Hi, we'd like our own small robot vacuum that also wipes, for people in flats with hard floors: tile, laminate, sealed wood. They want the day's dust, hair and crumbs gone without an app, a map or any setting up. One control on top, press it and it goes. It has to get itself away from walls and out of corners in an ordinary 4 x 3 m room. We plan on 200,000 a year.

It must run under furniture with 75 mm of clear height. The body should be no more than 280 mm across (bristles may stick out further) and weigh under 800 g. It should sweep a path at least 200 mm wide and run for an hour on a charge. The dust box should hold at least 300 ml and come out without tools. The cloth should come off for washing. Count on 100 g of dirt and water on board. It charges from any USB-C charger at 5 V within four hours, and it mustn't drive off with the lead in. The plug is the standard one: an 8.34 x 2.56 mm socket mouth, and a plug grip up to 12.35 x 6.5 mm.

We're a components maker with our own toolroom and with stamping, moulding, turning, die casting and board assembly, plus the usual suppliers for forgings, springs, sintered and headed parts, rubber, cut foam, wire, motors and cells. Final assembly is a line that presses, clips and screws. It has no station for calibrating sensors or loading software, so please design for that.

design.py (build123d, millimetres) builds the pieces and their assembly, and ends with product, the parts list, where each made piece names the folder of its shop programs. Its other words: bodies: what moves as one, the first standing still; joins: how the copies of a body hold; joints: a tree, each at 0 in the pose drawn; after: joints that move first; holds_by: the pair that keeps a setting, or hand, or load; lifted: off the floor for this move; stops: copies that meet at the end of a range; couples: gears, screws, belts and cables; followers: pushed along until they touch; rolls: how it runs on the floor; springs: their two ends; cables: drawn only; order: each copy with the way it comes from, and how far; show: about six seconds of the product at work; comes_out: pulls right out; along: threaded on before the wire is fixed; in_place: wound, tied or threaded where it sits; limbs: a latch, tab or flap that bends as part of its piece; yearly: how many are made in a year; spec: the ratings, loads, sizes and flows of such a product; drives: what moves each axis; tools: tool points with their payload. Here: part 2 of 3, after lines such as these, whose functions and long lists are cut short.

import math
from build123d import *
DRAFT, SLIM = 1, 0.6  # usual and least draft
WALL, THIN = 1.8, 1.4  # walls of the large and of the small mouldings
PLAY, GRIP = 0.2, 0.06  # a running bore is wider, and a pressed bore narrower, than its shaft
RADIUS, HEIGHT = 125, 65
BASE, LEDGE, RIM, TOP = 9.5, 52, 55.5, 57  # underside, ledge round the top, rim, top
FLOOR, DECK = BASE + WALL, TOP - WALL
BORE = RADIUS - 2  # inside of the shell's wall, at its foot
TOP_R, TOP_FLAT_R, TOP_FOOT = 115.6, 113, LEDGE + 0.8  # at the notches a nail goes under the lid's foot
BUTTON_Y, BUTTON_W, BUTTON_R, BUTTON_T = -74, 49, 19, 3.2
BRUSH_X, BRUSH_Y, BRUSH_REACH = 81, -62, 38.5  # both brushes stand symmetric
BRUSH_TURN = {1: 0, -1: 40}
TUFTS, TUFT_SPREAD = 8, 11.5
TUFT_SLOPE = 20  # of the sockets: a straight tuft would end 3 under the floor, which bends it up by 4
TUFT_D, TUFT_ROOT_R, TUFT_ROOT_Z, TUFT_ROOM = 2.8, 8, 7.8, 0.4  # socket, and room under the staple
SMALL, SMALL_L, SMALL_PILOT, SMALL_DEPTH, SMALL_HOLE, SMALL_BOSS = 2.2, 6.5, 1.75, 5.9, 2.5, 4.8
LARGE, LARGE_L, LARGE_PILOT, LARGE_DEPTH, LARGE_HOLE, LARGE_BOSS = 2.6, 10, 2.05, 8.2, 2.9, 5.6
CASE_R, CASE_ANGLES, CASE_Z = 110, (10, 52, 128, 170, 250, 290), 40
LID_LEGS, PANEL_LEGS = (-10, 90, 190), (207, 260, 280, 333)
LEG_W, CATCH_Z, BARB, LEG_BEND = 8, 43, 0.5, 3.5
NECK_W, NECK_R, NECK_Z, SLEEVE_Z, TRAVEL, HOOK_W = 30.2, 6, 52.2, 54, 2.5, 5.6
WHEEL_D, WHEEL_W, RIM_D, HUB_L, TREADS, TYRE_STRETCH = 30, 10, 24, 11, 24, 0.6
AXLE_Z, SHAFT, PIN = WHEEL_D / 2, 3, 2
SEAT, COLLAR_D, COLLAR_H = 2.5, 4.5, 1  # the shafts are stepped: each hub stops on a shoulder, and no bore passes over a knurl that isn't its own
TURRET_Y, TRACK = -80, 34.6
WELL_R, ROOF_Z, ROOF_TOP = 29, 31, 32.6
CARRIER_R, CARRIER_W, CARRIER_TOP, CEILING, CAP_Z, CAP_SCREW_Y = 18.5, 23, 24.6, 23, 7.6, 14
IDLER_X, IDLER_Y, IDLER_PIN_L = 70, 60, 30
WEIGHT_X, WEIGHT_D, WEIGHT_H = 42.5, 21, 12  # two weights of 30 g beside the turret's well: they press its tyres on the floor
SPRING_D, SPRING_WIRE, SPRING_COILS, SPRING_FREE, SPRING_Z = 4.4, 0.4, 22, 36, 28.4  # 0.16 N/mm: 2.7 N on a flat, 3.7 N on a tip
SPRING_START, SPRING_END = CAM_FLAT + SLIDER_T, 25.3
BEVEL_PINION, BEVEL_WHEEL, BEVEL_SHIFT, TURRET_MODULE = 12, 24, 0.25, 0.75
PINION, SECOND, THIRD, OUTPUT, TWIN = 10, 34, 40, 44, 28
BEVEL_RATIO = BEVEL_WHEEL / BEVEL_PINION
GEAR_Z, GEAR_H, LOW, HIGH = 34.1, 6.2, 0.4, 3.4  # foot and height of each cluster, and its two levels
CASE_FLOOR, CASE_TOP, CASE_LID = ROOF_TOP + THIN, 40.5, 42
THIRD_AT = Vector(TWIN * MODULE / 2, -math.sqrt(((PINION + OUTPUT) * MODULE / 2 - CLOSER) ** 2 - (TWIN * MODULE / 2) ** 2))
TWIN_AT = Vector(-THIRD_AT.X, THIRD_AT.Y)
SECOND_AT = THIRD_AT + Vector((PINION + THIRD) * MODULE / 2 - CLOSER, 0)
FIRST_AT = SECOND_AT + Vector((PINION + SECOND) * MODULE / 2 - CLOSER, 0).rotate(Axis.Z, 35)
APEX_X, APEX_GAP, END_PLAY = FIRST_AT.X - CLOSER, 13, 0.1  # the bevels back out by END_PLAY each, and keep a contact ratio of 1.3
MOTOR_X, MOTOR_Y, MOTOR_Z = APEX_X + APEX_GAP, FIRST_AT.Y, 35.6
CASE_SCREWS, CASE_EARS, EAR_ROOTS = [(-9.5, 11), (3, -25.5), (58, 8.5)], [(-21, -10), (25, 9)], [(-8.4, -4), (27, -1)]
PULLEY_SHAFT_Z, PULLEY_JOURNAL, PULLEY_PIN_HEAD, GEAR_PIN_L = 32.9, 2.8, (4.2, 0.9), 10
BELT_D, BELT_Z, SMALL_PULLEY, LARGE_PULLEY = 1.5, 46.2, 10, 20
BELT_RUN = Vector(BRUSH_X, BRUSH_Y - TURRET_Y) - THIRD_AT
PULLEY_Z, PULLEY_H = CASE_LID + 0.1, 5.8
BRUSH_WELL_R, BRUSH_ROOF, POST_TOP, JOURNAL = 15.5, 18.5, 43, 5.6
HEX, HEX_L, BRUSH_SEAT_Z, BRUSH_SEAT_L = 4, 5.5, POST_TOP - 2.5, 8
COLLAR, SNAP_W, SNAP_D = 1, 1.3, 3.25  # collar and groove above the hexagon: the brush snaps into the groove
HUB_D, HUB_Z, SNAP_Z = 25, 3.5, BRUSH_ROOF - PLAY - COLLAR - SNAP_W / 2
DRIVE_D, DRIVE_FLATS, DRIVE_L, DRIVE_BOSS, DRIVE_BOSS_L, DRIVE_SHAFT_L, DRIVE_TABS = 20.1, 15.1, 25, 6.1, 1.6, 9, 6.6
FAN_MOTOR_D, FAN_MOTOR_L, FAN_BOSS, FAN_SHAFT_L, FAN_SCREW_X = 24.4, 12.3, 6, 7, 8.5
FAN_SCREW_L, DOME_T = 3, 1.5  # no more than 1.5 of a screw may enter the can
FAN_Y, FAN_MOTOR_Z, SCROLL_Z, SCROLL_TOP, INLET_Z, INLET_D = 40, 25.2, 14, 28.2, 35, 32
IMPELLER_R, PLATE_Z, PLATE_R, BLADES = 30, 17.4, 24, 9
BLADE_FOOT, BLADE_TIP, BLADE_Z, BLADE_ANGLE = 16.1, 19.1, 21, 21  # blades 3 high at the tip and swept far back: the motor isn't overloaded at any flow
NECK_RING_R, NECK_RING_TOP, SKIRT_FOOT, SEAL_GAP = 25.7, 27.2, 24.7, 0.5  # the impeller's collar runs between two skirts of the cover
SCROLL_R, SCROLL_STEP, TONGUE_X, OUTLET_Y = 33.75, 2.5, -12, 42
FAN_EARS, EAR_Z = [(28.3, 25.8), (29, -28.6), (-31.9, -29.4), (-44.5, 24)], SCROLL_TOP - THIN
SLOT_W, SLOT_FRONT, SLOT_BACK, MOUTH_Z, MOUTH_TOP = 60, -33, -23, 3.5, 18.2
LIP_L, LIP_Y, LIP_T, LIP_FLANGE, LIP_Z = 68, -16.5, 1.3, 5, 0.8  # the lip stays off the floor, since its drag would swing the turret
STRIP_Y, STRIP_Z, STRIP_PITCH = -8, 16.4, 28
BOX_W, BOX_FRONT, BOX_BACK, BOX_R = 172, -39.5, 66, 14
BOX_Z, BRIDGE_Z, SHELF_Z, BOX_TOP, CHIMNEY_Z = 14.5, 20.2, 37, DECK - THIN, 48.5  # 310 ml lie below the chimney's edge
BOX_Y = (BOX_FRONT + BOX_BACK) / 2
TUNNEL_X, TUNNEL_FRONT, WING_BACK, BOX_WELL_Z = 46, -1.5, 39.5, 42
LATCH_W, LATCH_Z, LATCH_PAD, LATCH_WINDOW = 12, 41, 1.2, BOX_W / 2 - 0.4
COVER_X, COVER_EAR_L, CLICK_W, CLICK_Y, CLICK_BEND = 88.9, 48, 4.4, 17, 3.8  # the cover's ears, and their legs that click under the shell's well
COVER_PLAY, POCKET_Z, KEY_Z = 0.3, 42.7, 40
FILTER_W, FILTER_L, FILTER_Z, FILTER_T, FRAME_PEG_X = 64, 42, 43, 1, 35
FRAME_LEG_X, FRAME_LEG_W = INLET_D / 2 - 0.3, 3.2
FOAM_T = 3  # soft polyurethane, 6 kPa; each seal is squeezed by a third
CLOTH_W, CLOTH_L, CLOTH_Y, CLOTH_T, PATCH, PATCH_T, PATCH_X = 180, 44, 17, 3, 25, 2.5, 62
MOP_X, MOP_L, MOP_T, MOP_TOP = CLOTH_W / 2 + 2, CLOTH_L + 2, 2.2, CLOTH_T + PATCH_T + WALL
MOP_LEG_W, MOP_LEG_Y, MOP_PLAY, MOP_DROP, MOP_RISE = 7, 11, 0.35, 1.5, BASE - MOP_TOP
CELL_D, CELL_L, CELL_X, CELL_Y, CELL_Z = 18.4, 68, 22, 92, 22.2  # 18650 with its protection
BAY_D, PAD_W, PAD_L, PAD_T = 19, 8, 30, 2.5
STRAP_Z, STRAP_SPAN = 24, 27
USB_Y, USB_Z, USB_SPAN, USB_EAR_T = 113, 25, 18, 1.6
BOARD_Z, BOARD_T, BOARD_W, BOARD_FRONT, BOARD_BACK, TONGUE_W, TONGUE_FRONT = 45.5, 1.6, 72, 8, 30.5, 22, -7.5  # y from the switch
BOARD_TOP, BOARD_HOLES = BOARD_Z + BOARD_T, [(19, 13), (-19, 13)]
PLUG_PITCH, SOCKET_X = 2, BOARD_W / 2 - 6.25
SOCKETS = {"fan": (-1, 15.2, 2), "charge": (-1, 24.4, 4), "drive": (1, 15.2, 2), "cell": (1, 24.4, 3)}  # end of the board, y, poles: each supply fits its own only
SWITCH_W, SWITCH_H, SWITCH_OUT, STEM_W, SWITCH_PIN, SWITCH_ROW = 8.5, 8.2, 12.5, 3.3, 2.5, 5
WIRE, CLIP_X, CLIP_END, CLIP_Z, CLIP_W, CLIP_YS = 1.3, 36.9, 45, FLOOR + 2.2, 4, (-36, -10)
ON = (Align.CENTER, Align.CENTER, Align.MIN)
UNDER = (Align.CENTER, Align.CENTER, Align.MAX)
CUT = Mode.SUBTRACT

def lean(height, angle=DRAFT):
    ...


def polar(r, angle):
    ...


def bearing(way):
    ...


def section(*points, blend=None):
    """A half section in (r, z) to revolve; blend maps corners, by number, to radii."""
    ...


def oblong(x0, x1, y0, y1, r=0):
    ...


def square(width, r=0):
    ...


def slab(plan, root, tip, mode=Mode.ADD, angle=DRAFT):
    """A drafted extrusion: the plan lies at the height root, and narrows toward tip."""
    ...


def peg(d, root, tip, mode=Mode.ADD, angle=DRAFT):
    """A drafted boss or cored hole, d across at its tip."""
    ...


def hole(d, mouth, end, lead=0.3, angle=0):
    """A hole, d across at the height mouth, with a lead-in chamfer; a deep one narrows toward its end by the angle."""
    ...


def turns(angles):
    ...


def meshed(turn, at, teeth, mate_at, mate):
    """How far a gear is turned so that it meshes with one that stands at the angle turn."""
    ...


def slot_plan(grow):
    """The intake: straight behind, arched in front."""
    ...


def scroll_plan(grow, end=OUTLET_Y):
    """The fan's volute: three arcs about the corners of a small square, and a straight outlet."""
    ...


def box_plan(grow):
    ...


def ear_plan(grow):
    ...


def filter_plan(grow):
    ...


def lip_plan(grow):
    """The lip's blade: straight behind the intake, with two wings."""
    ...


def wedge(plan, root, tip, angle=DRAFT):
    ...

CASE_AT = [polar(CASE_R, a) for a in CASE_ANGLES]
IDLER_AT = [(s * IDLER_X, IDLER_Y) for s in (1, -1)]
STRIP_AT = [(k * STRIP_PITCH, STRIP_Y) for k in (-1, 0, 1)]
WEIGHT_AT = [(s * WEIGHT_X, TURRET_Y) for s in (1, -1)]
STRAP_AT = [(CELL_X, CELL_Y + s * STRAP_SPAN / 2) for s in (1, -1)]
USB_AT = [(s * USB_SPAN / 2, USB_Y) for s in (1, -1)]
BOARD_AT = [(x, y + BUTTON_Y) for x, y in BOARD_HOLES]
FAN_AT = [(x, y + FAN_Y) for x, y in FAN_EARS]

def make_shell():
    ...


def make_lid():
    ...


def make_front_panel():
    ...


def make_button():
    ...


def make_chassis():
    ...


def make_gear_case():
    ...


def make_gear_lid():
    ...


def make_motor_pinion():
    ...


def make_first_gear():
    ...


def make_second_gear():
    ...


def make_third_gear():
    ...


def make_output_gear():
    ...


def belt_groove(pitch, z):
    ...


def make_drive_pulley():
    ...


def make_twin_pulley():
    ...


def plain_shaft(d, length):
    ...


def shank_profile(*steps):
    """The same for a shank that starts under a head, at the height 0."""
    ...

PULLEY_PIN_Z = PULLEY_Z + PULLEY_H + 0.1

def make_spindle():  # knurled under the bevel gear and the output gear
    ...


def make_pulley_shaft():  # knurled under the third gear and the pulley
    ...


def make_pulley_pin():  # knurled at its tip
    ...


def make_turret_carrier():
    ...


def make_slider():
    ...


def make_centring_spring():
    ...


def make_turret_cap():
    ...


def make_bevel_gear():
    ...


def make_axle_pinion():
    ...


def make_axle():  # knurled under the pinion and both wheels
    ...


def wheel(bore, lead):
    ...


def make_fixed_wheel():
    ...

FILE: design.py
def make_free_wheel():
    return wheel(SHAFT + 0.25, 0.3)


def make_tyre():  # moulded under size, and stretched on
    r, seat, w = WHEEL_D / 2, (RIM_D - TYRE_STRETCH) / 2, WHEEL_W / 2
    with BuildPart() as tyre:
        with BuildSketch(Plane.XZ):
            with BuildLine():
                ThreePointArc((r - 1, -w), (r, 0), (r - 1, w))
                Polyline((r - 1, w), (seat, w), (seat, 1.25), (seat + 0.6, 0.85), (seat + 0.6, -0.85), (seat, -1.25), (seat, -w), (r - 1, -w))
            make_face()
        revolve(axis=Axis.Z)
        with PolarLocations(r, TREADS, 180 / TREADS):
            for side in (1, -1):
                slab(oblong(-1.3, 1, -0.55, 0.55), side * w, side * 0.8, CUT)
    return tyre.part


def make_weight():  # cold-formed like a nut, with room for its post below
    with BuildPart() as weight:
        Cylinder(WEIGHT_D / 2, WEIGHT_H, align=ON)
        chamfer(weight.edges().filter_by(GeomType.CIRCLE), 0.5)
        hole(SMALL_BOSS + 0.8, 0, WEIGHT_H - THIN)
        hole(SMALL_HOLE, WEIGHT_H, WEIGHT_H - THIN, 0)
    return weight.part


# ---- Brushes

def make_brush_pulley():
    r, foot, end = LARGE_PULLEY / 2, POST_TOP - BELT_Z, BRUSH_SEAT_Z - BELT_Z
    with BuildPart() as pulley:
        half = [(4.2, 0.6), (r - 2.1, 0.6), (r - 2, 1.7), (r + 1, 1.7), (r + 1, 1.15), (r + 0.1, 0.85)]
        revolve(section((0, 2.3), (3, 2.3), (3.1, 0.6), *half[1:], *[(x, -z) for x, z in half[::-1]], (4.1, foot), (JOURNAL / 2, foot),
                        (JOURNAL / 2, end + 0.3), (JOURNAL / 2 - 0.3, end), (0, end)), Axis.Z)
        with turns((0, 90)):
            Box(2 * r - 3, 1, 3)
        belt_groove(LARGE_PULLEY, 0)
        hole(SEAT - GRIP, end, 2.3, 0.15)
    return pulley.part


BRUSH_SHAFT_Z = BRUSH_ROOF - PLAY
BRUSH_SHANK = (SHAFT, BRUSH_SEAT_Z - BRUSH_SHAFT_Z), (SEAT, BRUSH_SEAT_Z - BRUSH_SHAFT_Z + BRUSH_SEAT_L)


def make_brush_shaft():  # knurled under the pulley
    with BuildPart() as shaft:
        revolve(section((0, 0), *shank_profile(*BRUSH_SHANK)), Axis.Z)
        Cylinder(HEX / 2, COLLAR, align=UNDER)
        Cylinder(SNAP_D / 2, HEX_L, align=UNDER)
        with BuildSketch(Plane.XY.offset(-HEX_L)):
            RegularPolygon(HEX / 2, 6, major_radius=False)
        extrude(amount=HEX_L - COLLAR - SNAP_W)
    return shaft.part


def tuft_places():
    lead = Pos(TUFT_ROOT_R, 0, TUFT_ROOT_Z) * Rot(0, 90 + TUFT_SLOPE, 0)
    return [Rot(0, 0, 360 * k / TUFTS) * lead for k in range(TUFTS)]


def make_brush_hub(drilled=True):
    r, top, floor, flat = HUB_D / 2, BRUSH_ROOF - 0.5, HUB_Z + 1.5, HEX / 2 + 0.02
    with BuildPart() as hub:
        revolve(section((0, HUB_Z + 0.6), (r - 5, HUB_Z + 0.6), (r - 4, HUB_Z), (r - 0.15, HUB_Z), (r, BASE + 2), (r - 1.4, BASE + 2), (r - 1.6, floor + 0.5),
                        (3.4, floor + 0.5), (3.2, top), (0, top), blend={3: 0.8}), Axis.Z)
        with PolarLocations(0, TUFTS):
            slab(oblong(TUFT_ROOT_R - 1.5, r - 1, -2.15, 2.15), floor, TUFT_ROOT_Z + 2.3)
        with BuildSketch(mode=Mode.PRIVATE) as socket:
            RegularPolygon(flat + lean(SNAP_Z - HUB_Z, SLIM), 6, major_radius=False)
        slab(socket.sketch, HUB_Z, SNAP_Z, CUT, SLIM)
        with BuildSketch(Plane.XY.offset(SNAP_Z)):
            RegularPolygon(flat, 6, major_radius=False)
        extrude(amount=top - SNAP_Z, mode=CUT)
        hole(HEX + 0.1, top, top - 0.5, 0.4)
        slab(oblong(-4, 4, -0.55, 0.55), top, floor + 1, CUT, SLIM)  # the slit makes two springy halves, each with a barb
        barb = extrude(section((flat + 0.2, SNAP_Z - 0.95), (SNAP_D / 2 + 0.05, SNAP_Z - 0.1), (SNAP_D / 2 + 0.05, SNAP_Z + 0.1), (flat + 0.2, SNAP_Z + 0.95)),
                       1, both=True, mode=Mode.PRIVATE)
        with turns((90, 270)):
            add(barb)
        if drilled:
            with Locations(*tuft_places()), Locations((0, 0, -TUFT_ROOM)):
                Cylinder(TUFT_D / 2, r, align=ON, mode=CUT)
    return hub.part


def make_tuft():
    """Bought straight, and drawn as the floor bends it: 16 tufts press with about 0.3 N in all."""
    root_r, fan, bow, strand = TUFT_D / 2 + 0.045, 13, -0.5, 0.42
    from_hub = tuft_places()[0].inverse()
    with BuildPart() as tuft:
        Cylinder(root_r, 6, align=ON)
        with BuildSketch(Plane.XY.offset(6)):
            Circle(root_r)
        with BuildSketch(Plane.XY.offset(fan)):
            with Locations((bow, 0)):
                Ellipse(1.55, 4.4)
        loft()
        bristles = []
        for count, side, tip_z in ((8, 1, strand), (7, -1, 1.9)):
            for k in range(count):
                across = (k - (count - 1) / 2) / 7
                root = Vector(bow + side * strand, across * 6.2, fan - 0.3)
                tip = (from_hub * Pos(BRUSH_REACH - 0.3 - 0.7 * (k % 2) - 2 * across ** 2, across * TUFT_SPREAD, tip_z)).position
                bristles.append(Solid.make_cylinder(strand, (tip - root).length, Plane(root, z_dir=tip - root)))
        add(bristles)
    return tuft.part


def make_belt():
    r1, r2, span = SMALL_PULLEY / 2, LARGE_PULLEY / 2, BELT_RUN.length
    a = math.asin((r1 - r2) / span)
    near, far = (r1 * math.sin(a), r1 * math.cos(a)), (span + r2 * math.sin(a), r2 * math.cos(a))
    with BuildPart() as belt:
        with BuildLine() as middle:
            Line(near, far)
            ThreePointArc(far, (span + r2, 0), (far[0], -far[1]))
            Line((far[0], -far[1]), (near[0], -near[1]))
            ThreePointArc((near[0], -near[1]), (-r1, 0), near)
        with BuildSketch(Plane(origin=(*near, 0), z_dir=(math.cos(a), -math.sin(a), 0))):
            Circle(BELT_D / 2)
        sweep(path=middle.wire())
    return belt.part


# ---- Fan

def make_fan_scroll():
    dome = FAN_MOTOR_D + 0.4
    with BuildPart() as scroll:
        slab(scroll_plan(THIN), SCROLL_TOP, SCROLL_Z)
        with Locations(*FAN_EARS):
            peg(LARGE_BOSS + 2.8, SCROLL_TOP, EAR_Z)
        slab(scroll_plan(0, OUTLET_Y + 3), SCROLL_TOP, SCROLL_Z + THIN, CUT)
        peg(dome + 2 * THIN, SCROLL_Z + THIN, FAN_MOTOR_Z + DOME_T)
        peg(dome, SCROLL_Z, FAN_MOTOR_Z, CUT)
        hole(FAN_BOSS + 0.1, FAN_MOTOR_Z, FAN_MOTOR_Z + DOME_T)
        with GridLocations(2 * FAN_SCREW_X, 0, 2, 1):
            hole(2.2, FAN_MOTOR_Z + DOME_T, FAN_MOTOR_Z, 0)
        with Locations(*FAN_EARS):
            hole(LARGE_HOLE, SCROLL_TOP, EAR_Z, 0)
    return scroll.part


def make_fan_cover():
    r, under = INLET_D / 2, INLET_Z - THIN
    with BuildPart() as cover:
        slab(scroll_plan(-0.15), SCROLL_TOP, SCROLL_TOP - 1)  # lip that locates it in the scroll
        slab(scroll_plan(-1.25, OUTLET_Y + 3), SCROLL_TOP - 1, SCROLL_TOP, CUT)
        slab(scroll_plan(THIN), SCROLL_TOP, SCROLL_TOP + THIN)
        with Locations(*FAN_EARS):
            peg(LARGE_BOSS + 2.7, SCROLL_TOP, SCROLL_TOP + THIN)
            hole(LARGE_HOLE, SCROLL_TOP + THIN, SCROLL_TOP, 0)
        revolve(section((0, SCROLL_TOP + THIN), (r + 13.5, SCROLL_TOP + THIN), (r + 5.5, INLET_Z), (0, INLET_Z)), Axis.Z)
        revolve(section((0, SCROLL_TOP), (r + 13, SCROLL_TOP), (r + 5, under), (r, under), (r, INLET_Z), (0, INLET_Z)), Axis.Z, mode=CUT)
        for side, root in ((1, SCROLL_TOP + 1.9), (-1, SCROLL_TOP + 4.3)):  # skirts, on either side of the impeller's collar
            near = NECK_RING_R + side * (0.55 + SEAL_GAP)
            revolve(section((near, SKIRT_FOOT), (near + side * 1.05, SKIRT_FOOT), (near + side * 1.15, root + side * -0.3), (near - side * 0.08, root + side * 0.3)), Axis.Z)
        with BuildSketch(mode=Mode.PRIVATE) as vane:
            with Locations((9, 0)):
                Circle(9.6)
                Circle(8.4, mode=CUT)
            add(oblong(0, 2 * r, 0, r), mode=Mode.INTERSECT)
            Circle(r + 0.5, mode=Mode.INTERSECT)
        with BuildSketch(Plane.XY.offset(under)):  # swirl grille
            Circle(10)
            Circle(8.8, mode=CUT)
            Circle(3.5)
            with PolarLocations(0, 7):
                add(vane.sketch)
        extrude(amount=THIN)
    return cover.part


def impeller_core():
    """The cone on which the two halves of the impeller's mould meet, between its back plate and its ring."""
    return section((0, PLATE_Z), (PLATE_R + 0.5, PLATE_Z), (PLATE_R + 1, BLADE_Z), (PLATE_R + 1.15, NECK_RING_TOP), (0, NECK_RING_TOP))


def blade_plan(thick):
    radii = 19.5, PLATE_R, IMPELLER_R - 0.9
    with BuildSketch() as blade:  # swept back at an even angle
        with BuildLine(mode=Mode.PRIVATE) as camber:
            ThreePointArc(*[polar(r, math.degrees(math.log(r / radii[0]) / math.tan(math.radians(BLADE_ANGLE)))) for r in radii])
        SlotArc(camber.wire(), thick)
    return blade.sketch


def make_impeller():
    foot, crown, under = FAN_MOTOR_Z + 1.8, FAN_MOTOR_Z + FAN_SHAFT_L, PLATE_Z - 1.2
    ring, collar = PLATE_R + 1, NECK_RING_R + 0.55
    with BuildPart() as impeller:
        with PolarLocations(0, BLADES):
            slab(blade_plan(1.2), BLADE_Z + 0.5, BLADE_FOOT)
        revolve(section((ring, BLADE_Z + 0.6), (IMPELLER_R, BLADE_TIP + 0.6), (IMPELLER_R, SCROLL_TOP), (ring, SCROLL_TOP)), Axis.Z, mode=CUT)
        revolve(section((ring - 1, BLADE_Z), (ring, BLADE_Z), (IMPELLER_R, BLADE_TIP), (IMPELLER_R, BLADE_TIP + 1.3), (collar + 0.07, BLADE_Z + 0.8),
                        (collar, NECK_RING_TOP), (ring - 1, NECK_RING_TOP)), Axis.Z)
        revolve(impeller_core(), Axis.Z, mode=CUT)
        revolve(section((0, BLADE_FOOT), (PLATE_R + 0.6, BLADE_FOOT), (PLATE_R + 0.5, PLATE_Z), (0, PLATE_Z)), Axis.Z, mode=CUT)
        with BuildPart():
            with PolarLocations(0, BLADES):
                slab(blade_plan(1.5), PLATE_Z, BLADE_Z + 0.6)
            revolve(impeller_core(), Axis.Z, mode=Mode.INTERSECT)
        revolve(section((0, crown), (2.6, crown), (3.2, crown - 0.7), (15.7, crown - 3), (17, PLATE_Z), (PLATE_R, PLATE_Z), (PLATE_R - 0.1, under), (15.9, under),
                        (14.6, crown - 4), (2.6, crown - 1.8), (2.5, foot), (0, foot), blend={3: 3.5, 4: 1.5, 7: 2.7, 8: 2.3}), Axis.Z)
        hole(PIN - GRIP, foot, crown, 0.2)
    return impeller.part


# ---- Intake, dust box and cloth

def make_mouth():
    with BuildPart() as mouth:
        slab(slot_plan(THIN + 0.05), FLOOR, MOUTH_Z, angle=SLIM)
        slab(slot_plan(THIN + 0.05), FLOOR, MOUTH_TOP, angle=SLIM)
        slab(slot_plan(THIN + 2), FLOOR, FLOOR + THIN)
        slab(oblong(-SLOT_W / 2, SLOT_W / 2, SLOT_BACK, LIP_Y - 0.5, 1), FLOOR, FLOOR + THIN)
        slab(slot_plan(0.1), MOUTH_Z, MOUTH_TOP, CUT, SLIM)
    return mouth.part


def make_lip():
    with BuildPart() as lip:
        slab(lip_plan(0), FLOOR, LIP_Z, angle=SLIM)
        slab(oblong(2 - LIP_L / 2, LIP_L / 2 - 2, LIP_Y, LIP_Y + LIP_FLANGE), FLOOR, FLOOR + THIN + 0.25)
    return lip.part


def make_clamp_strip():
    with BuildPart() as strip:
        slab(oblong(-LIP_L / 2, LIP_L / 2, LIP_Y - 2.6, STRIP_Y + 3.5, 1.5), STRIP_Z, STRIP_Z + THIN)
        for y in (LIP_Y - 1.6, LIP_Y + 3):  # one rib bears on the mouth's flange, one on the lip
            slab(oblong(2 - LIP_L / 2, LIP_L / 2 - 2, y - 0.65, y + 0.65), STRIP_Z, FLOOR + THIN)
        with Locations(*STRIP_AT):
            hole(SMALL_HOLE, STRIP_Z + THIN, STRIP_Z, 0)
    return strip.part


def box_body(inset):
    """The dust box as a solid: two deep wings, a bridge over the intake and a shelf over the fan."""
    x, far = TUNNEL_X + inset, BOX_W
    with BuildSketch() as shelf:
        Polygon((-x, TUNNEL_FRONT - inset), (x, TUNNEL_FRONT - inset), (x, WING_BACK - inset), (far, WING_BACK - inset),
                (far, far), (-far, far), (-far, WING_BACK - inset), (-x, WING_BACK - inset), align=None)
        fillet(shelf.vertices().group_by(Axis.Y)[1], 5 - inset)
    with BuildPart() as body:
        slab(box_plan(-inset), BOX_TOP, BOX_Z + inset)
        slab(shelf.sketch, BOX_Z, SHELF_Z + inset, CUT)
        slab(oblong(-x, x, -far, TUNNEL_FRONT + 5), BOX_Z, BRIDGE_Z + inset, CUT)
    return body.part


def make_dust_box():
    with BuildPart() as box:
        add(box_body(0))
        with Locations((0, BOX_Y)):  # pads for the cover's latches
            slab(oblong(-BOX_W / 2 - LATCH_PAD, BOX_W / 2 + LATCH_PAD, -LATCH_W / 2, LATCH_W / 2), BOX_TOP, LATCH_Z)
        add(box_body(THIN), mode=CUT)
        slab(slot_plan(THIN), BRIDGE_Z + THIN, CHIMNEY_Z, angle=SLIM)  # the chimney keeps the dirt from falling back
        slab(slot_plan(0), BRIDGE_Z, CHIMNEY_Z, CUT, SLIM)
        with Locations((0, FAN_Y)):  # clean room under the filter
            slab(filter_plan(0), SHELF_Z + THIN, FILTER_Z)
            slab(filter_plan(-1.2), FILTER_Z, SHELF_Z + THIN, CUT)
            hole(INLET_D, SHELF_Z + THIN, SHELF_Z, 0)
    return box.part


def latch_window():
    return oblong(LATCH_WINDOW, BOX_W / 2 + LATCH_PAD + 0.3, -LATCH_W / 2, LATCH_W / 2)


def click_blank():
    return wedge(oblong(COVER_X - 3, COVER_X + 3, -CLICK_W / 2, CLICK_W / 2), DECK, BOX_WELL_Z - 4, SLIM)


def click_leg():
    """A springy leg. Its barb's back stands at 60 degrees to the pull: the four hold the box on its seals' 4 N, and let go at about 15 N."""
    x, z = COVER_X, BOX_WELL_Z + 0.18
    with BuildPart() as leg:
        extrude(section((x - 1.3, BOX_TOP), (x, BOX_TOP), (x + 0.15, z), (x + 1.05, z - lean(0.9, 30)), (x + 1.05, z - 0.85), (x - 0.05, z - 2.9), (x - 1.1, z - 2.9)), CLICK_W, both=True)
        add(click_blank(), mode=Mode.INTERSECT)
    return leg.part


def make_box_cover():
    x = BOX_W / 2 + LATCH_PAD + 0.3
    with BuildPart() as cover:
        slab(box_plan(-THIN - COVER_PLAY), BOX_TOP, BOX_TOP - 2.8, angle=8)  # tapered lip; the seals press the box's rim flat on the cover
        slab(box_plan(-THIN - COVER_PLAY - THIN), BOX_TOP - 2.8, BOX_TOP, CUT)
        slab(box_plan(0), BOX_TOP, DECK)
        back = LATCH_Z - 0.1
        latch = extrude(section((x, BOX_TOP), (x - 0.15, back), (x - 1.25, back), (x - 1.25, back - 0.4), (x - 0.1, back - 2.2), (x + 0.9, back - 2.2), (x + 1.2, BOX_TOP)),
                        LATCH_W / 2 - 0.5, both=True, mode=Mode.PRIVATE)
        slab(ear_plan(0), BOX_TOP, DECK)
        click = click_leg()
        with Locations((0, BOX_Y)), turns((0, 180)):
            slab(latch_window(), DECK, BOX_TOP, CUT, 0)
            add(latch)
            with GridLocations(0, 2 * CLICK_Y, 1, 2):
                add(click)
        with GridLocations(30, 0, 2, 1):  # finger pockets
            slab(oblong(-11, 11, -10, 10, 6), BOX_TOP, POCKET_Z)
            slab(oblong(-9.7, 9.7, -8.7, 8.7, 4.7), DECK, POCKET_Z + THIN, CUT)
        # two ribs hold the filter down; two longer ones land on its frame if the cover is turned round, so that it can't latch
        for y, tip in ((FAN_Y, FILTER_Z + THIN), (2 * BOX_Y - FAN_Y, KEY_Z)):
            with Locations((0, y)), GridLocations(2 * FRAME_PEG_X, 0, 2, 1):
                slab(oblong(-0.8, 0.8, -5, 5), BOX_TOP, tip, angle=SLIM)
    return cover.part


def frame_leg_blank():
    return wedge(oblong(FRAME_LEG_X - 2, FRAME_LEG_X + 2, -FRAME_LEG_W / 2, FRAME_LEG_W / 2), 0, SHELF_Z - FILTER_Z - 2, SLIM)


def make_filter_frame():
    x, z = FRAME_LEG_X, SHELF_Z - FILTER_Z
    with BuildPart() as leg:  # it clicks under the rim of the box's outlet, and lets go at about 3 N
        extrude(section((x - 1.4, 0), (x - 0.07, 0), (x, z + 0.22), (x + 0.8, z - 0.58), (x + 0.8, z - 0.75), (x - 0.1, z - 1.75), (x - 1.3, z - 1.75)), FRAME_LEG_W, both=True)
        add(frame_leg_blank(), mode=Mode.INTERSECT)
    with BuildPart() as frame:
        slab(filter_plan(-1.3), 0, -2.8)
        slab(filter_plan(-2.6), -2.8, 0, CUT)
        slab(oblong(-FRAME_PEG_X - 2, FRAME_PEG_X + 2, -FILTER_L / 2 - 1, FILTER_L / 2 + 1, 4), 0, THIN)
        with GridLocations(0, 18.2, 1, 2):
            slab(oblong(-8.9, 8.9, -8.2, 8.2, 1.5), THIN, 0, CUT)
        with turns((0, 180)):
            slab(oblong(10.7, 28.5, -17.3, 17.3, 1.5), THIN, 0, CUT)
            slab(oblong(10, x - 0.07, -FRAME_LEG_W / 2, FRAME_LEG_W / 2), 0, THIN)
            add(leg.part)
            slab(oblong(FRAME_PEG_X - 0.7, FRAME_PEG_X + 0.7, 7, 18), THIN, 9)  # pull tab
    return frame.part


def make_filter():
    with BuildPart() as cloth:
        extrude(filter_plan(0), FILTER_T)
    return cloth.part


def make_intake_seal():
    with BuildPart() as seal:
        extrude(slot_plan(3.2), FOAM_T)
        extrude(slot_plan(-0.3), FOAM_T, mode=CUT)
    return seal.part


def make_fan_seal():
    with BuildPart() as seal:
        Cylinder(INLET_D / 2 + 5, FOAM_T, align=ON)
        Cylinder(INLET_D / 2 + 1, FOAM_T, align=ON, mode=CUT)
    return seal.part


def mop_leg_blank():
    return wedge(oblong(MOP_X - 3, MOP_X + 3, -MOP_LEG_W / 2, MOP_LEG_W / 2), CLOTH_T, FLOOR + MOP_DROP + 3, SLIM)


def make_mop_plate():
    x, top, catch = MOP_X, CLOTH_T + MOP_T, FLOOR + MOP_DROP
    with BuildPart() as leg:  # it runs loose in a slot of the chassis, and hangs there by its barb when the robot is lifted
        extrude(section((x - 1.35, CLOTH_T), (x - 0.12, CLOTH_T), (x, catch), (x + 1.1, catch), (x + 1.1, catch + 0.3), (x - 0.2, catch + 2.4), (x - 1.1, catch + 2.4)), MOP_LEG_W, both=True)
        add(mop_leg_blank(), mode=Mode.INTERSECT)
    with BuildPart() as plate:
        slab(oblong(0.8 - x, x - 0.8, -MOP_L / 2, MOP_L / 2, 7), CLOTH_T, top)
        with GridLocations(0, MOP_L - 3, 1, 2):
            slab(oblong(7 - x, x - 7, -0.7, 0.7), top, MOP_TOP)
        with GridLocations(2 * PATCH_X, 0, 2, 1):  # the patches lie in pockets, so that the whole plate bears on the cloth
            slab(square(PATCH + 1 + 2 * WALL, 2 + WALL), top, MOP_TOP)
            slab(square(PATCH + 1, 2), CLOTH_T, CLOTH_T + PATCH_T, CUT)
        with GridLocations(0, 2 * MOP_LEG_Y, 1, 2), turns((0, 180)):
            add(leg.part)
    return plate.part


def make_wiping_cloth():
    with BuildPart() as cloth:
        extrude(oblong(-CLOTH_W / 2, CLOTH_W / 2, -CLOTH_L / 2, CLOTH_L / 2, 6), CLOTH_T)
    return cloth.part


def make_hook_patch():
    with BuildPart() as patch:
        extrude(square(PATCH, 2), PATCH_T)
    return patch.part


# ---- Electrics

def make_cell_strap():
    rise = CELL_Z - STRAP_Z - (BAY_D - CELL_D) / 2  # its crown bears on the cell
    with BuildPart() as strap:
        with BuildSketch(Plane.YZ):
            with Locations((0, rise)):
                Circle(BAY_D / 2 + 1.6)
            Rectangle(STRAP_SPAN + 7, 1.6, align=(Align.CENTER, Align.MIN))
            with Locations((0, rise)):
                Circle(BAY_D / 2, mode=CUT)
        extrude(amount=6, both=True)
        slab(oblong(-5, 5, -STRAP_SPAN / 2 - 3.4, STRAP_SPAN / 2 + 3.4, 2.5), 0, 11, Mode.INTERSECT)
        with GridLocations(0, STRAP_SPAN, 1, 2):
            hole(SMALL_HOLE, 1.6, 0, 0)
    return strap.part


def make_cell_pad():
    with BuildPart() as pad:
        extrude(oblong(-PAD_L / 2, PAD_L / 2, -PAD_W / 2, PAD_W / 2, 1), PAD_T)
    return pad.part


def board_plan():
    with BuildSketch() as plan:
        add(oblong(-BOARD_W / 2, BOARD_W / 2, BOARD_FRONT, BOARD_BACK))
        add(oblong(-TONGUE_W / 2, TONGUE_W / 2, TONGUE_FRONT, BOARD_BACK))
        fillet(plan.vertices(), 1.5)
    return plan.sketch


def socket_place(name):
    end, y, poles = SOCKETS[name]
    return Pos(end * SOCKET_X, y) * Rot(0, 0, 90 - 90 * end)


def make_board():
    with BuildPart() as board:
        with BuildSketch():
            add(board_plan())
            with Locations(*BOARD_HOLES):
                Circle(SMALL_HOLE / 2, mode=CUT)
            with GridLocations(SWITCH_PIN, SWITCH_ROW, 3, 2):
                Circle(0.45, mode=CUT)
            for name, (end, y, poles) in SOCKETS.items():
                with Locations(socket_place(name)), GridLocations(0, PLUG_PITCH, 1, poles):
                    Circle(0.375, mode=CUT)
        extrude(amount=BOARD_T)
    return board.part


def make_socket(poles):  # JST PH, side entry
    half = poles * PLUG_PITCH / 2 + 0.95
    with BuildPart() as socket:
        extrude(oblong(-1.35, 6.25, -half, half), 4.8)
        extrude(Pos(0, 0, 0.6) * oblong(1, 6.25, 0.55 - half, half - 0.55), 3.6, mode=CUT)
        extrude(Pos(0, 0, 4.2) * oblong(2.5, 6.25, -0.7, 0.7), 0.6, mode=CUT)  # keyway
        with GridLocations(0, PLUG_PITCH, 1, poles):
            Box(0.5, 0.5, 3.4, align=UNDER)
    return socket.part


def make_plug(poles):  # JST PH
    half = poles * PLUG_PITCH / 2 + 0.42
    with BuildPart() as plug:
        extrude(Pos(0, 0, 0.6) * oblong(1, 6.3, -half, half), 3.6)
        extrude(Pos(0, 0, 4.2) * oblong(2.7, 6.3, -0.6, 0.6), 0.6)  # key
        extrude(Pos(0, 0, 0.3) * oblong(6.3, 7.85, -half - 0.5, half + 0.5), 4.5)
    return plug.part


def make_switch():
    with BuildPart() as body:
        Box(SWITCH_W, SWITCH_W, SWITCH_H, align=ON)
        chamfer(body.faces().sort_by(Axis.Z)[-1].edges(), 0.3)
        with Locations((0, 0, SWITCH_H)):
            Box(STEM_W + 0.2, STEM_W + 0.2, 3, mode=CUT)
        with Locations((0, 0, SWITCH_H - 0.7)):
            Box(STEM_W + 1.2, STEM_W + 1.2, TRAVEL + 1.2, align=UNDER, mode=CUT)
        with GridLocations(SWITCH_PIN, SWITCH_ROW, 3, 2):
            Box(0.6, 0.3, 3.5, align=UNDER)
    return body.part


def make_switch_stem():
    with BuildPart() as stem:
        with Locations((0, 0, SWITCH_H - 1.75)):
            Box(STEM_W + 1, STEM_W + 1, 1, align=ON)
            Box(STEM_W, STEM_W, SWITCH_OUT - SWITCH_H + 1.75, align=ON)
        chamfer(stem.faces().sort_by(Axis.Z)[-1].edges(), 0.3)
    return stem.part


def make_usb_socket():  # USB Type-C receptacle: mouth 8.34 x 2.56, 6.2 deep
    nose = BORE - 0.6 - USB_Y
    with BuildPart() as socket:
        Box(12, 10, 6)
        extrude(oblong(-USB_SPAN / 2 - 3, USB_SPAN / 2 + 3, -3.5, 3.5, 2), USB_EAR_T / 2, both=True)
        with BuildSketch(Plane.XZ.offset(-nose)):
            SlotOverall(8.94, 3.16)
        extrude(amount=nose)
        with BuildSketch(Plane.XZ.offset(-nose)):
            SlotOverall(8.34, 2.56)
            Rectangle(6.7, 0.7, mode=CUT)
        extrude(amount=6.2, mode=CUT)
        with GridLocations(USB_SPAN, 0, 2, 1):
            Cylinder(SMALL_HOLE / 2, USB_EAR_T, mode=CUT)
    return socket.part


def make_cell():
    with BuildPart() as cell:
        Cylinder(CELL_D / 2, CELL_L)
        fillet(cell.edges().filter_by(GeomType.CIRCLE), 0.8)
    return cell.part


def make_drive_motor():
    with BuildPart() as motor:
        for less, top, length in ((0, 0, DRIVE_L - 5), (1, 5 - DRIVE_L, 5)):  # can and end cap
            with BuildSketch(Plane.XY.offset(top)):
                Circle((DRIVE_D - less) / 2)
                Rectangle(DRIVE_D + 1, DRIVE_FLATS - less, mode=Mode.INTERSECT)
            extrude(amount=-length)
        fillet(motor.faces().sort_by(Axis.Z)[-1].edges(), 0.9)
        Cylinder(DRIVE_BOSS / 2, DRIVE_BOSS_L, align=ON)
        Cylinder(PIN / 2 + 0.02, 5.2, mode=CUT)
        with Locations((0, 0, -DRIVE_L)):
            Cylinder(DRIVE_BOSS / 2, 1.5, align=UNDER)
            with GridLocations(2 * DRIVE_TABS, 0, 2, 1):
                Box(0.4, 2, 3, align=UNDER)
    return motor.part


def make_fan_motor():
    with BuildPart() as motor:
        Cylinder(FAN_MOTOR_D / 2, FAN_MOTOR_L, align=UNDER)
        fillet(motor.faces().sort_by(Axis.Z)[-1].edges(), 0.9)
        Cylinder(FAN_BOSS / 2, 1.2, align=ON)
        Cylinder(PIN / 2 + 0.02, 5.2, mode=CUT)
        with Locations((0, 0, -FAN_MOTOR_L)):
            Cylinder(FAN_BOSS / 2, 1.2, align=UNDER)
            with Locations((-FAN_MOTOR_D / 2, 0)), GridLocations(0, 4, 1, 2):  # solder tags
                Box(5, 1.6, 0.4, align=ON)
        with GridLocations(2 * FAN_SCREW_X, 0, 2, 1):
            Cylinder(1, 4, mode=CUT)
    return motor.part


def make_motor_shaft(length):
    with BuildPart() as shaft:
        with Locations((0, 0, -2.5)):
            Cylinder(PIN / 2, length + 2.5, align=ON)
        chamfer(shaft.edges().sort_by(Axis.Z)[-1], 0.2)
    return shaft.part


def make_screw(d, length, head_d, head_h, point):
    """A pan head screw with a cross recess."""
    with BuildPart() as screw:
        revolve(section((0, -length), (d / 2 - point / 2, -length), (d / 2, point - length), (d / 2, 0), (head_d / 2, 0), (head_d / 2, head_h * 0.55),
                        (head_d / 3, head_h), (0, head_h)), Axis.Z)
        with turns((0, 90)):
            slab(oblong(-d / 2, d / 2, -d / 8, d / 8), head_h, head_h * 0.4, CUT, 0)
    return screw.part


def along_x(x, y, z, way=1):
    """A place whose z runs along x, with its own x upward."""
    return Plane((x, y, z), x_dir=(0, 0, 1), z_dir=(way, 0, 0)).location

if __name__ == "__main__":
    turret, fan, board, flip = Pos(0, TURRET_Y), Pos(0, FAN_Y), Pos(0, BUTTON_Y, BOARD_TOP), Rot(180, 0, 0)
    shaft_at = lambda at, z, turn=0: turret * Pos(at.X, at.Y, z) * Rot(0, 0, turn)
    first_turn = 180 / BEVEL_WHEEL
    second_turn = meshed(first_turn, FIRST_AT, PINION, SECOND_AT, SECOND)
    third_turn = meshed(second_turn, SECOND_AT, PINION, THIRD_AT, THIRD)
    output_turn = meshed(third_turn, THIRD_AT, PINION, Vector(), OUTPUT)
    motor = turret * along_x(MOTOR_X, MOTOR_Y, MOTOR_Z, -1) * Rot(0, 0, 90)
    wheels = [along_x(TRACK / 2, TURRET_Y, AXLE_Z), along_x(-TRACK / 2, TURRET_Y, AXLE_Z), *[along_x(x, y, AXLE_Z) for x, y in IDLER_AT]]
    brushes = [Pos(s * BRUSH_X, BRUSH_Y) * Rot(0, 0, BRUSH_TURN[s]) for s in (1, -1)]
    belts = [shaft_at(THIRD_AT, BELT_Z, bearing(BELT_RUN)), shaft_at(TWIN_AT, BELT_Z, 180 - bearing(BELT_RUN))]
    small, large, m2 = make_screw(SMALL, SMALL_L, 4.2, 1.8, 1.8), make_screw(LARGE, LARGE_L, 4.9, 2.15, 2.1), make_screw(2, FAN_SCREW_L, 4, 1.6, 0.3)
    fixed_wheel, free_wheel, tyre, tuft, hub, belt, patch = make_fixed_wheel(), make_free_wheel(), make_tyre(), make_tuft(), make_brush_hub(), make_belt(), make_hook_patch()
    brush_shaft, brush_pulley, socket, plug = make_brush_shaft(), make_brush_pulley(), make_socket(2), make_plug(2)
    gear_pin, idler_pin, weight = plain_shaft(PIN, GEAR_PIN_L), plain_shaft(SHAFT, IDLER_PIN_L), make_weight()
    assembly = Compound(children=[
        Location() * make_chassis(),  # Chassis-1
        *[Pos(x, y, FLOOR) * weight for x, y in WEIGHT_AT],  # Weight
        *[Pos(x, y, FLOOR + WEIGHT_H) * small for x, y in WEIGHT_AT],  # Weight screw
        Location() * make_shell(),  # Shell-1
        Location() * make_front_panel(),  # Front panel-1
        Location() * make_lid(),  # Lid-1
        Pos(0, BUTTON_Y) * make_button(),  # Button-1
        *[Pos(x, y, CASE_Z - WALL) * flip * large for x, y in CASE_AT],  # Case screw
        turret * make_gear_case(),  # Gear case-1
        turret * make_gear_lid(),  # Gear lid-1
        *[turret * Pos(x, y, CASE_LID) * small for x, y in CASE_SCREWS + CASE_EARS],  # Gearbox screw
        motor * make_drive_motor(),  # Drive motor-1
        motor * make_motor_shaft(DRIVE_SHAFT_L),  # Drive motor shaft-1
        turret * along_x(APEX_X, MOTOR_Y, MOTOR_Z) * make_motor_pinion(),  # Motor pinion-1
        *[shaft_at(at, ROOF_TOP) * gear_pin for at in (FIRST_AT, SECOND_AT)],  # Gear pin
        shaft_at(FIRST_AT, GEAR_Z, first_turn) * make_first_gear(),  # First gear-1
        shaft_at(SECOND_AT, GEAR_Z, second_turn) * make_second_gear(),  # Second gear-1
        shaft_at(THIRD_AT, GEAR_Z, third_turn) * make_third_gear(),  # Third gear-1
        shaft_at(Vector(), GEAR_Z, output_turn) * make_output_gear(),  # Output gear-1
        turret * make_spindle(),  # Spindle-1
        shaft_at(THIRD_AT, 0) * make_pulley_shaft(),  # Pulley shaft-1
        shaft_at(THIRD_AT, PULLEY_Z) * make_drive_pulley(),  # Drive pulley-1
        shaft_at(TWIN_AT, PULLEY_Z, meshed(0, THIRD_AT, TWIN, TWIN_AT, TWIN)) * make_twin_pulley(),  # Twin pulley-1
        shaft_at(TWIN_AT, PULLEY_PIN_Z) * flip * make_pulley_pin(),  # Pulley pin-1
        turret * make_turret_carrier(),  # Turret carrier-1
        turret * make_slider(),  # Slider-1
        turret * Pos(0, SPRING_START, SPRING_Z) * Rot(-90, 0, 0) * make_centring_spring(),  # Centring spring-1
        turret * make_turret_cap(),  # Turret cap-1
        *[turret * Pos(0, s * CAP_SCREW_Y, AXLE_Z - 1 - THIN) * flip * small for s in (1, -1)],  # Turret screw
        shaft_at(Vector(), AXLE_Z, 180 / BEVEL_WHEEL) * make_bevel_gear(),  # Bevel gear-1
        along_x(0, TURRET_Y, AXLE_Z, -1) * make_axle_pinion(),  # Axle pinion-1
        along_x(0, TURRET_Y, AXLE_Z, -1) * make_axle(),  # Axle-1
        *[place * fixed_wheel for place in wheels[:2]],  # Fixed wheel
        *[place * free_wheel for place in wheels[2:]],  # Free wheel
        *[place * tyre for place in wheels],  # Tyre
        *[along_x(x - IDLER_PIN_L / 2, y, AXLE_Z) * idler_pin for x, y in IDLER_AT],  # Idler pin
        *[place * Pos(0, 0, BRUSH_SHAFT_Z) * brush_shaft for place in brushes],  # Brush shaft
        *[place * Pos(0, 0, BELT_Z) * brush_pulley for place in brushes],  # Brush pulley
        *[place * hub for place in brushes],  # Brush hub
        *[place * root * tuft for place in brushes for root in tuft_places()],  # Tuft
        *[place * belt for place in belts],  # Belt
        fan * make_fan_scroll(),  # Fan scroll-1
        fan * make_fan_cover(),  # Fan cover-1
        fan * make_impeller(),  # Impeller-1
        fan * Pos(0, 0, FAN_MOTOR_Z) * make_fan_motor(),  # Fan motor-1
        fan * Pos(0, 0, FAN_MOTOR_Z) * make_motor_shaft(FAN_SHAFT_L),  # Fan motor shaft-1
        *[fan * Pos(s * FAN_SCREW_X, 0, FAN_MOTOR_Z + DOME_T) * m2 for s in (1, -1)],  # Motor screw
        *[Pos(x, y, SCROLL_TOP + THIN) * large for x, y in FAN_AT],  # Fan screw
        fan * Pos(0, 0, INLET_Z) * make_fan_seal(),  # Fan seal-1
        Location() * make_mouth(),  # Mouth-1
        Location() * make_lip(),  # Lip-1
        Location() * make_clamp_strip(),  # Clamp strip-1
        *[Pos(x, y, STRIP_Z + THIN) * small for x, y in STRIP_AT],  # Strip screw
        Location() * make_dust_box(),  # Dust box-1
        Location() * make_box_cover(),  # Box cover-1
        Pos(0, 0, BRIDGE_Z - FOAM_T) * make_intake_seal(),  # Intake seal-1
        fan * Pos(0, 0, FILTER_Z) * make_filter_frame(),  # Filter frame-1
        fan * Pos(0, 0, FILTER_Z + THIN) * make_filter(),  # Filter-1
        Pos(0, CLOTH_Y) * make_mop_plate(),  # Mop plate-1
        Pos(0, CLOTH_Y) * make_wiping_cloth(),  # Wiping cloth-1
        *[Pos(s * PATCH_X, CLOTH_Y, CLOTH_T) * patch for s in (1, -1)],  # Hook patch
        Pos(CELL_X, CELL_Y, FLOOR) * make_cell_pad(),  # Cell pad-1
        along_x(CELL_X, CELL_Y, CELL_Z) * make_cell(),  # Cell-1
        Pos(CELL_X, CELL_Y, STRAP_Z) * make_cell_strap(),  # Cell strap-1
        *[Pos(x, y, STRAP_Z + 1.6) * small for x, y in STRAP_AT],  # Strap screw
        Pos(0, USB_Y, USB_Z) * make_usb_socket(),  # Charging socket-1
        *[Pos(x, y, USB_Z + USB_EAR_T / 2) * small for x, y in USB_AT],  # Socket screw
        Pos(0, BUTTON_Y, BOARD_Z) * make_board(),  # Board-1
        *[Pos(x, y, BOARD_TOP) * small for x, y in BOARD_AT],  # Board screw
        board * make_switch(),  # Switch-1
        board * make_switch_stem(),  # Switch stem-1
        *[board * socket_place(name) * socket for name in ("fan", "drive")],  # Header
        *[board * socket_place(name) * plug for name in ("fan", "drive")],  # Plug
        board * socket_place("cell") * make_socket(3),  # Cell header-1
        board * socket_place("cell") * make_plug(3),  # Cell plug-1
        board * socket_place("charge") * make_socket(4),  # Charge header-1
        board * socket_place("charge") * make_plug(4),  # Charge plug-1
    ])


def made(folder, material, finish):
    return {"folder": folder, "material": material, "finish": finish}


def bought(name, material, finish, grams, **more):
    return {"bought": name, "material": material, "finish": finish, "grams": grams, **more}


def copies(name, count, first=1):
    return [f"{name}-{k}" for k in range(first, first + count)]


def hinge(name, on, at, axis):
    return {"name": name, "type": "hinge", "on": on, "moves": name, "at": list(at), "axis": list(axis)}


def gearbox(at):
    return at.X, at.Y + TURRET_Y, GEAR_Z


def put(names, way, travel=40):
    return {"put": [names] if isinstance(names, str) else names, "from": list(way), "travel": travel}


def group(name, first, *steps):
    return {"group": name, "steps": [{"put": [first] if isinstance(first, str) else first}, *steps]}


def brush_steps(k):
    places = [Rot(0, 0, BRUSH_TURN[3 - 2 * k]) * root for root in tuft_places()]
    return group(f"brush {k}", f"Brush hub-{k}", *[put(name, Plane(at).z_dir, 10) for name, at in zip(copies("Tuft", TUFTS, TUFTS * (k - 1) + 1), places)])


def leg_limb(name, angle):
    x, y = polar(TOP_R - 0.5, angle)
    return {"name": name, "of": "Lid-1", "box": [[x - 5, y - 5, CATCH_Z - 4], [x + 5, y + 5, TOP_FOOT - 0.1]], "at": [x, y, TOP_FOOT - 0.1], "axis": [*polar(1, angle + 90), 0], "range": [0, LEG_BEND]}


def click_limb(name, corner):
    x, y, z = corner[0] * (COVER_X - 0.7), BOX_Y + corner[1] * CLICK_Y, BOX_TOP - 0.1
    return {"name": name, "of": "Box cover-1", "box": [[x - 2, y - 6, BOX_WELL_Z - 4], [x + 2, y + 6, z]], "at": [x, y, z], "axis": [0, corner[0], 0], "range": [0, CLICK_BEND]}


def hook_limb(name, side):
    y, z = side * (NECK_W / 2 - 0.6), HEIGHT - BUTTON_T - 0.1
    return {"name": name, "of": "Button-1", "box": [[-HOOK_W / 2 - 0.5, y - 2, NECK_Z - 1], [HOOK_W / 2 + 0.5, y + 2, z]], "at": [0, BUTTON_Y + y, z], "axis": [-side, 0, 0], "range": [0, 5.5]}


def mop_limb(k, corner):
    x, y, z = corner[0] * (MOP_X - 0.7), corner[1] * MOP_LEG_Y, CLOTH_T + MOP_T + 0.1
    return {"name": f"mop leg {k}", "of": "Mop plate-1", "box": [[x - 2, y - 5, z], [x + 2, y + 5, FLOOR + MOP_DROP + 3]], "at": [x, CLOTH_Y + y, z], "axis": [0, -corner[0], 0], "range": [0, 6]}


def leads(*way, colours=("red", "black")):
    """The wires of one lead, side by side. Each point of the way is a place, a heading and the step from wire to wire."""
    return [{"d": WIRE, "finish": f"{colour} plastic",
             "through": [["body", list(Vector(at) + Vector(step) * (k - (len(colours) - 1) / 2)), list(heading)] for at, heading, step in way]} for k, colour in enumerate(colours)]


def from_plug(name, lane, wires=2):
    """From a plug at the board's end, down to the floor and back into the tunnel under the dust box."""
    end, y, poles = SOCKETS[name]
    x, y, across = SOCKET_X + 7.85, y + BUTTON_Y, (0, PLUG_PITCH * (poles - 1) / (wires - 1), 0)
    return [((end * x, y, BOARD_TOP + 2.4), (end, 0, 0), across), ((end * (x + 6), y, BOARD_TOP - 4), (0, 0, -1), across),
            ((end * lane, y, FLOOR + 8), (0, 0, -1), (-end * 1.4, 0.4, 0)), ((end * lane, y + 8, RUN_Z), BACK, (-end * 1.4, 0, 0))]


UP, DOWN, BACK, LEFT, RIGHT = (0, 0, 1), (0, 0, -1), (0, 1, 0), (1, 0, 0), (-1, 0, 0)  # as the robot sees it
RUN_Z, SIDE = FLOOR + 1.2, (1.4, 0, 0)
PLUS_BEHIND = "black", "red"  # the fan's and the charging header are turned round: their pin 1, plus, is the rear one
WHITE, BLACK, GREY, STEEL, ACETAL = "#f2f2f2 plastic", "black plastic", "grey plastic", "cold-heading steel C10C", "acetal (POM)"
DRIVE_MOTOR = "small brushed DC motor 130, 3.7 V 1.2 W, 9500 rpm without load, knurled shaft"
FAN_MOTOR = "small brushed DC motor 300, 3.7 V 2.6 W, 15000 rpm without load, knurled shaft"
SWITCH = "PCB latching push switch 8.5 x 8.5, self-locking"
DETENTS = {f"detent {k}": LEG_BEND for k in range(1, len(LID_LEGS) + 1)}
CORNERS = (1, 1), (1, -1), (-1, 1), (-1, -1)
CLICKS = {f"click {k}": CLICK_BEND for k in range(1, len(CORNERS) + 1)}
HEADERS, PLUGS = ["Charge header-1", *copies("Header", 2), "Cell header-1"], ["Charge plug-1", *copies("Plug", 2), "Cell plug-1"]
DRIVE_BY, TURRET_AT = ["Drive motor-1", "Drive motor shaft-1"], (0, TURRET_Y, AXLE_Z)

# The drive motor gives 0.6 mN m at 7500 rpm and stalls at 2.8; the gearing passes on about two thirds.
TO_PULLEY = BEVEL_RATIO * SECOND / PINION * THIRD / PINION
TO_SPINDLE = TO_PULLEY * OUTPUT / PINION  # 120 : 1; the wheels run at 125 rpm or 0.2 m/s, the brushes at 138 rpm
MOTOR_SPEED, MOTOR_RATED, MOTOR_STALL = 7500 * 6, 0.0006 * 0.65, 0.0028 * 0.65
# The turret bears 3.3 N, 0.6 of it from the two weights, and both its wheels drive. A pull F twists it with 33 F + 4 mN m, losses counted: 16 for the 0.35 N that mop, idlers and brushes drag.
# The slider presses on the cam's flat with 2.7 N, 8.3 from the axis: 22 mN m, which friction makes 28 on the way out and 17 on the way home.
# So it holds its course to 0.7 N, and further as the tyres resist scrubbing. Blocked, it swings wherever their friction is 0.25 or more; free again, the cam sets it ahead or astern.
# The fan moves 1.4 to 2.4 l/s at 370 to 260 Pa, by the state of its filter; it runs at 10800 rpm, and takes 1.4 mN m and 0.68 A.

product = {
    "name": "Round sweeping and mopping robot",
    "yearly": 200000,
    "pieces": {
        "Chassis": made("chassis", "ABS", WHITE),
        "Shell": made("shell", "ABS", WHITE),
        "Front panel": made("front_panel", "ABS", WHITE),
        "Lid": made("lid", "ABS", WHITE),
        "Button": made("button", "ABS", WHITE),  # an opal grade that lets the lamps through
        "Gear case": made("gear_case", ACETAL, BLACK),
        "Gear lid": made("gear_lid", ACETAL, BLACK),
        "Motor pinion": made("motor_pinion", ACETAL, WHITE),
        "First gear": made("first_gear", "PA6", WHITE),
        "Second gear": made("second_gear", ACETAL, WHITE),
        "Third gear": made("third_gear", "PA6", WHITE),
        "Output gear": made("output_gear", ACETAL, WHITE),
        "Drive pulley": made("drive_pulley", "PA6", WHITE),
        "Twin pulley": made("twin_pulley", ACETAL, WHITE),
        "Spindle": made("spindle", STEEL, "nickel"),
        "Pulley shaft": made("pulley_shaft", STEEL, "nickel"),
        "Pulley pin": made("pulley_pin", STEEL, "nickel"),
        "Axle": made("axle", STEEL, "nickel"),
        "Brush shaft": made("brush_shaft", STEEL, "nickel"),
        "Turret carrier": made("turret_carrier", "ABS", BLACK),
        "Slider": made("slider", ACETAL, WHITE),
        "Centring spring": made("centring_spring", "stainless steel 304", "steel"),
        "Turret cap": made("turret_cap", "ABS", BLACK),
        "Bevel gear": made("bevel_gear", ACETAL, WHITE),
        "Axle pinion": made("axle_pinion", "PA6", WHITE),
        "Fixed wheel": made("fixed_wheel", "ABS", BLACK),
        "Free wheel": made("free_wheel", "ABS", BLACK),
        "Tyre": made("tyre", "TPE", "black rubber"),
        "Weight": made("weight", STEEL, "nickel"),
        "Brush pulley": made("brush_pulley", ACETAL, BLACK),
        "Brush hub": made("brush_hub", "PP", BLACK),
        "Fan scroll": made("fan_scroll", "ABS", BLACK),
        "Fan cover": made("fan_cover", "ABS", BLACK),
        "Impeller": made("impeller", "PP", "#dcdce4 plastic"),
        "Mouth": made("mouth", "ABS", GREY),
        "Lip": made("lip", "TPE", "grey rubber"),
        "Clamp strip": made("clamp_strip", "ABS", BLACK),
        "Dust box": made("dust_box", "PS", "clear"),
        "Box cover": made("box_cover", "ABS", GREY),
        "Filter frame": made("filter_frame", "ABS", GREY),
        "Filter": made("filter", "felt", "white felt"),  # polyester fleece
        "Intake seal": made("intake_seal", "foam", "black foam"),
        "Fan seal": made("fan_seal", "foam", "black foam"),
        "Mop plate": made("mop_plate", "ABS", GREY),
        "Wiping cloth": made("wiping_cloth", "felt", "light grey felt"),  # microfibre pad
        "Cell pad": made("cell_pad", "foam", "black foam"),
        "Cell strap": made("cell_strap", "ABS", BLACK),
        "Board": made("board", "FR4", "green"),
        "Drive motor": bought(DRIVE_MOTOR, "steel", "zinc steel", 16.6),
        "Drive motor shaft": bought(DRIVE_MOTOR, "steel", "steel", 0.27),
        "Fan motor": bought(FAN_MOTOR, "steel", "zinc steel", 21.6,
                            threads=[{"male": False, "d": 2, "pitch": 0.4, "from": [s * FAN_SCREW_X, 0, 0], "to": [s * FAN_SCREW_X, 0, -2]} for s in (1, -1)]),
        "Fan motor shaft": bought(FAN_MOTOR, "steel", "steel", 0.24),
        "Cell": bought("lithium-ion cell 18650, 3.7 V 1200 mAh, with protection circuit that cuts off at 3.0 V, 10k NTC thermistor and three-wire lead", "steel", "blue plastic", 36),
        "Charging socket": bought("USB-C charging socket 5 V 2 A with screw ears, 5.1k resistors and two-wire lead", "pa66", BLACK, 2),
        "Switch": bought(SWITCH, "pa66", GREY, 0.97),
        "Switch stem": bought(SWITCH, "pom", WHITE, 0.13),
        "Header": bought("JST PH board connector S2B-PH-K, 2 poles, 2 A", "pa66", WHITE, 0.2),
        "Plug": bought("JST PH plug PHR-2, 2 poles, 2 A", "pa66", WHITE, 0.1),
        "Cell header": bought("JST PH board connector S3B-PH-K, 3 poles, 2 A", "pa66", WHITE, 0.25),
        "Cell plug": bought("JST PH plug PHR-3, 3 poles, 2 A", "pa66", WHITE, 0.15),
        "Charge header": bought("JST PH board connector S4B-PH-K, 4 poles, 2 A", "pa66", WHITE, 0.3),
        "Charge plug": bought("JST PH plug PHR-4, 4 poles, 2 A", "pa66", WHITE, 0.2),
        "Belt": bought("round drive belt 1.5 mm, endless, 195 long", "polyurethane", "#e6e6e0 rubber", 0.43, flexible=True),  # stretched by 6 %
        "Tuft": bought("tuft of straight nylon bristles 0.2 mm, 31 long, stapled", "nylon", BLACK, 0.15, flexible=True),
        "Hook patch": bought("hook-and-loop fastener 25 x 25, 2.5 thick when closed, self-adhesive hook side, iron-on loop side", "nylon", "white fabric", 0.4),
        "Gear pin": {"bought": "ISO2338 2x10"},
        "Idler pin": {"bought": "ISO2338 3x30"},
        "Motor screw": {"bought": "ISO7045 M2x3"},  # with a locking patch
        **{f"{name} screw": {"bought": "TAPPING 2.6x10"} for name in ("Case", "Fan")},
        **{f"{name} screw": {"bought": "TAPPING 2.2x6.5"} for name in ("Gearbox", "Turret", "Strip", "Strap", "Socket", "Board", "Weight")},
    },
    "bodies": {
        "body": ["Chassis-1"],
        "turret": ["Turret carrier-1", "Turret cap-1", *copies("Turret screw", 2)],
        "slider": ["Slider-1"],
        "axle": ["Axle-1", "Axle pinion-1", *copies("Fixed wheel", 2), *copies("Tyre", 2)],
        "left idler": ["Free wheel-1", "Tyre-3"],
        "right idler": ["Free wheel-2", "Tyre-4"],
        "spindle": ["Spindle-1", "Output gear-1", "Bevel gear-1"],
        "third gear": ["Third gear-1", "Pulley shaft-1", "Drive pulley-1"],
        "second gear": ["Second gear-1"],
        "first gear": ["First gear-1"],
        "drive rotor": ["Drive motor shaft-1", "Motor pinion-1"],
        "twin pulley": ["Twin pulley-1"],
        "left brush": ["Brush shaft-1", "Brush pulley-1", "Brush hub-1", *copies("Tuft", TUFTS)],
        "right brush": ["Brush shaft-2", "Brush pulley-2", "Brush hub-2", *copies("Tuft", TUFTS, TUFTS + 1)],
        "fan": ["Fan motor shaft-1", "Impeller-1"],
        "button": ["Button-1", "Switch stem-1"],
        "mop": ["Mop plate-1", *copies("Hook patch", 2), "Wiping cloth-1"],
        "lid": ["Lid-1"],
        "dust box": ["Dust box-1", "Box cover-1", "Intake seal-1", "Filter frame-1", "Filter-1"],
    },
    "joins": [
        ["Front panel-1", "Shell-1", "snap"],
        ["Button-1", "Switch stem-1", "press"],
        *[[pin, "Gear case-1", "press"] for pin in copies("Gear pin", 2)],  # their upper ends sit in the gear lid, which shuts them in
        ["Motor pinion-1", "Drive motor shaft-1", "press"],
        ["Third gear-1", "Pulley shaft-1", "press"],
        ["Drive pulley-1", "Pulley shaft-1", "press"],
        ["Pulley pin-1", "Gear lid-1", "press"],
        ["Output gear-1", "Spindle-1", "press"],
        ["Bevel gear-1", "Spindle-1", "press"],
        ["Axle pinion-1", "Axle-1", "press"],
        *[[hub, "Axle-1", "press"] for hub in copies("Fixed wheel", 2)],
        *[[tyre, hub, "press"] for tyre, hub in zip(copies("Tyre", 4), copies("Fixed wheel", 2) + copies("Free wheel", 2))],  # stretched over a ridge
        *[[pin, "Chassis-1", "snap"] for pin in copies("Idler pin", 2)],
        *[[f"{name}-{k}", f"Brush shaft-{k}", how] for name, how in (("Brush pulley", "press"), ("Brush hub", "snap")) for k in (1, 2)],
        *[[f"Tuft-{k + 1}", f"Brush hub-{k // TUFTS + 1}", "press"] for k in range(2 * TUFTS)],  # each is driven in with a wire staple
        ["Impeller-1", "Fan motor shaft-1", "press"],
        ["Fan seal-1", "Fan cover-1", "glue"],
        ["Intake seal-1", "Dust box-1", "glue"],
        ["Filter-1", "Filter frame-1", "glue"],
        ["Cell pad-1", "Chassis-1", "glue"],
        ["Filter frame-1", "Dust box-1", "snap"],
        ["Box cover-1", "Dust box-1", "snap"],
        *[[patch, other, "glue"] for patch in copies("Hook patch", 2) for other in ("Mop plate-1", "Wiping cloth-1")],  # the cloth peels off between hooks and loops
        *[[part, "Board-1", "solder"] for part in ("Switch-1", *HEADERS)],
        *[[plug, header, "press"] for plug, header in zip(PLUGS, HEADERS)],  # friction lock
    ],
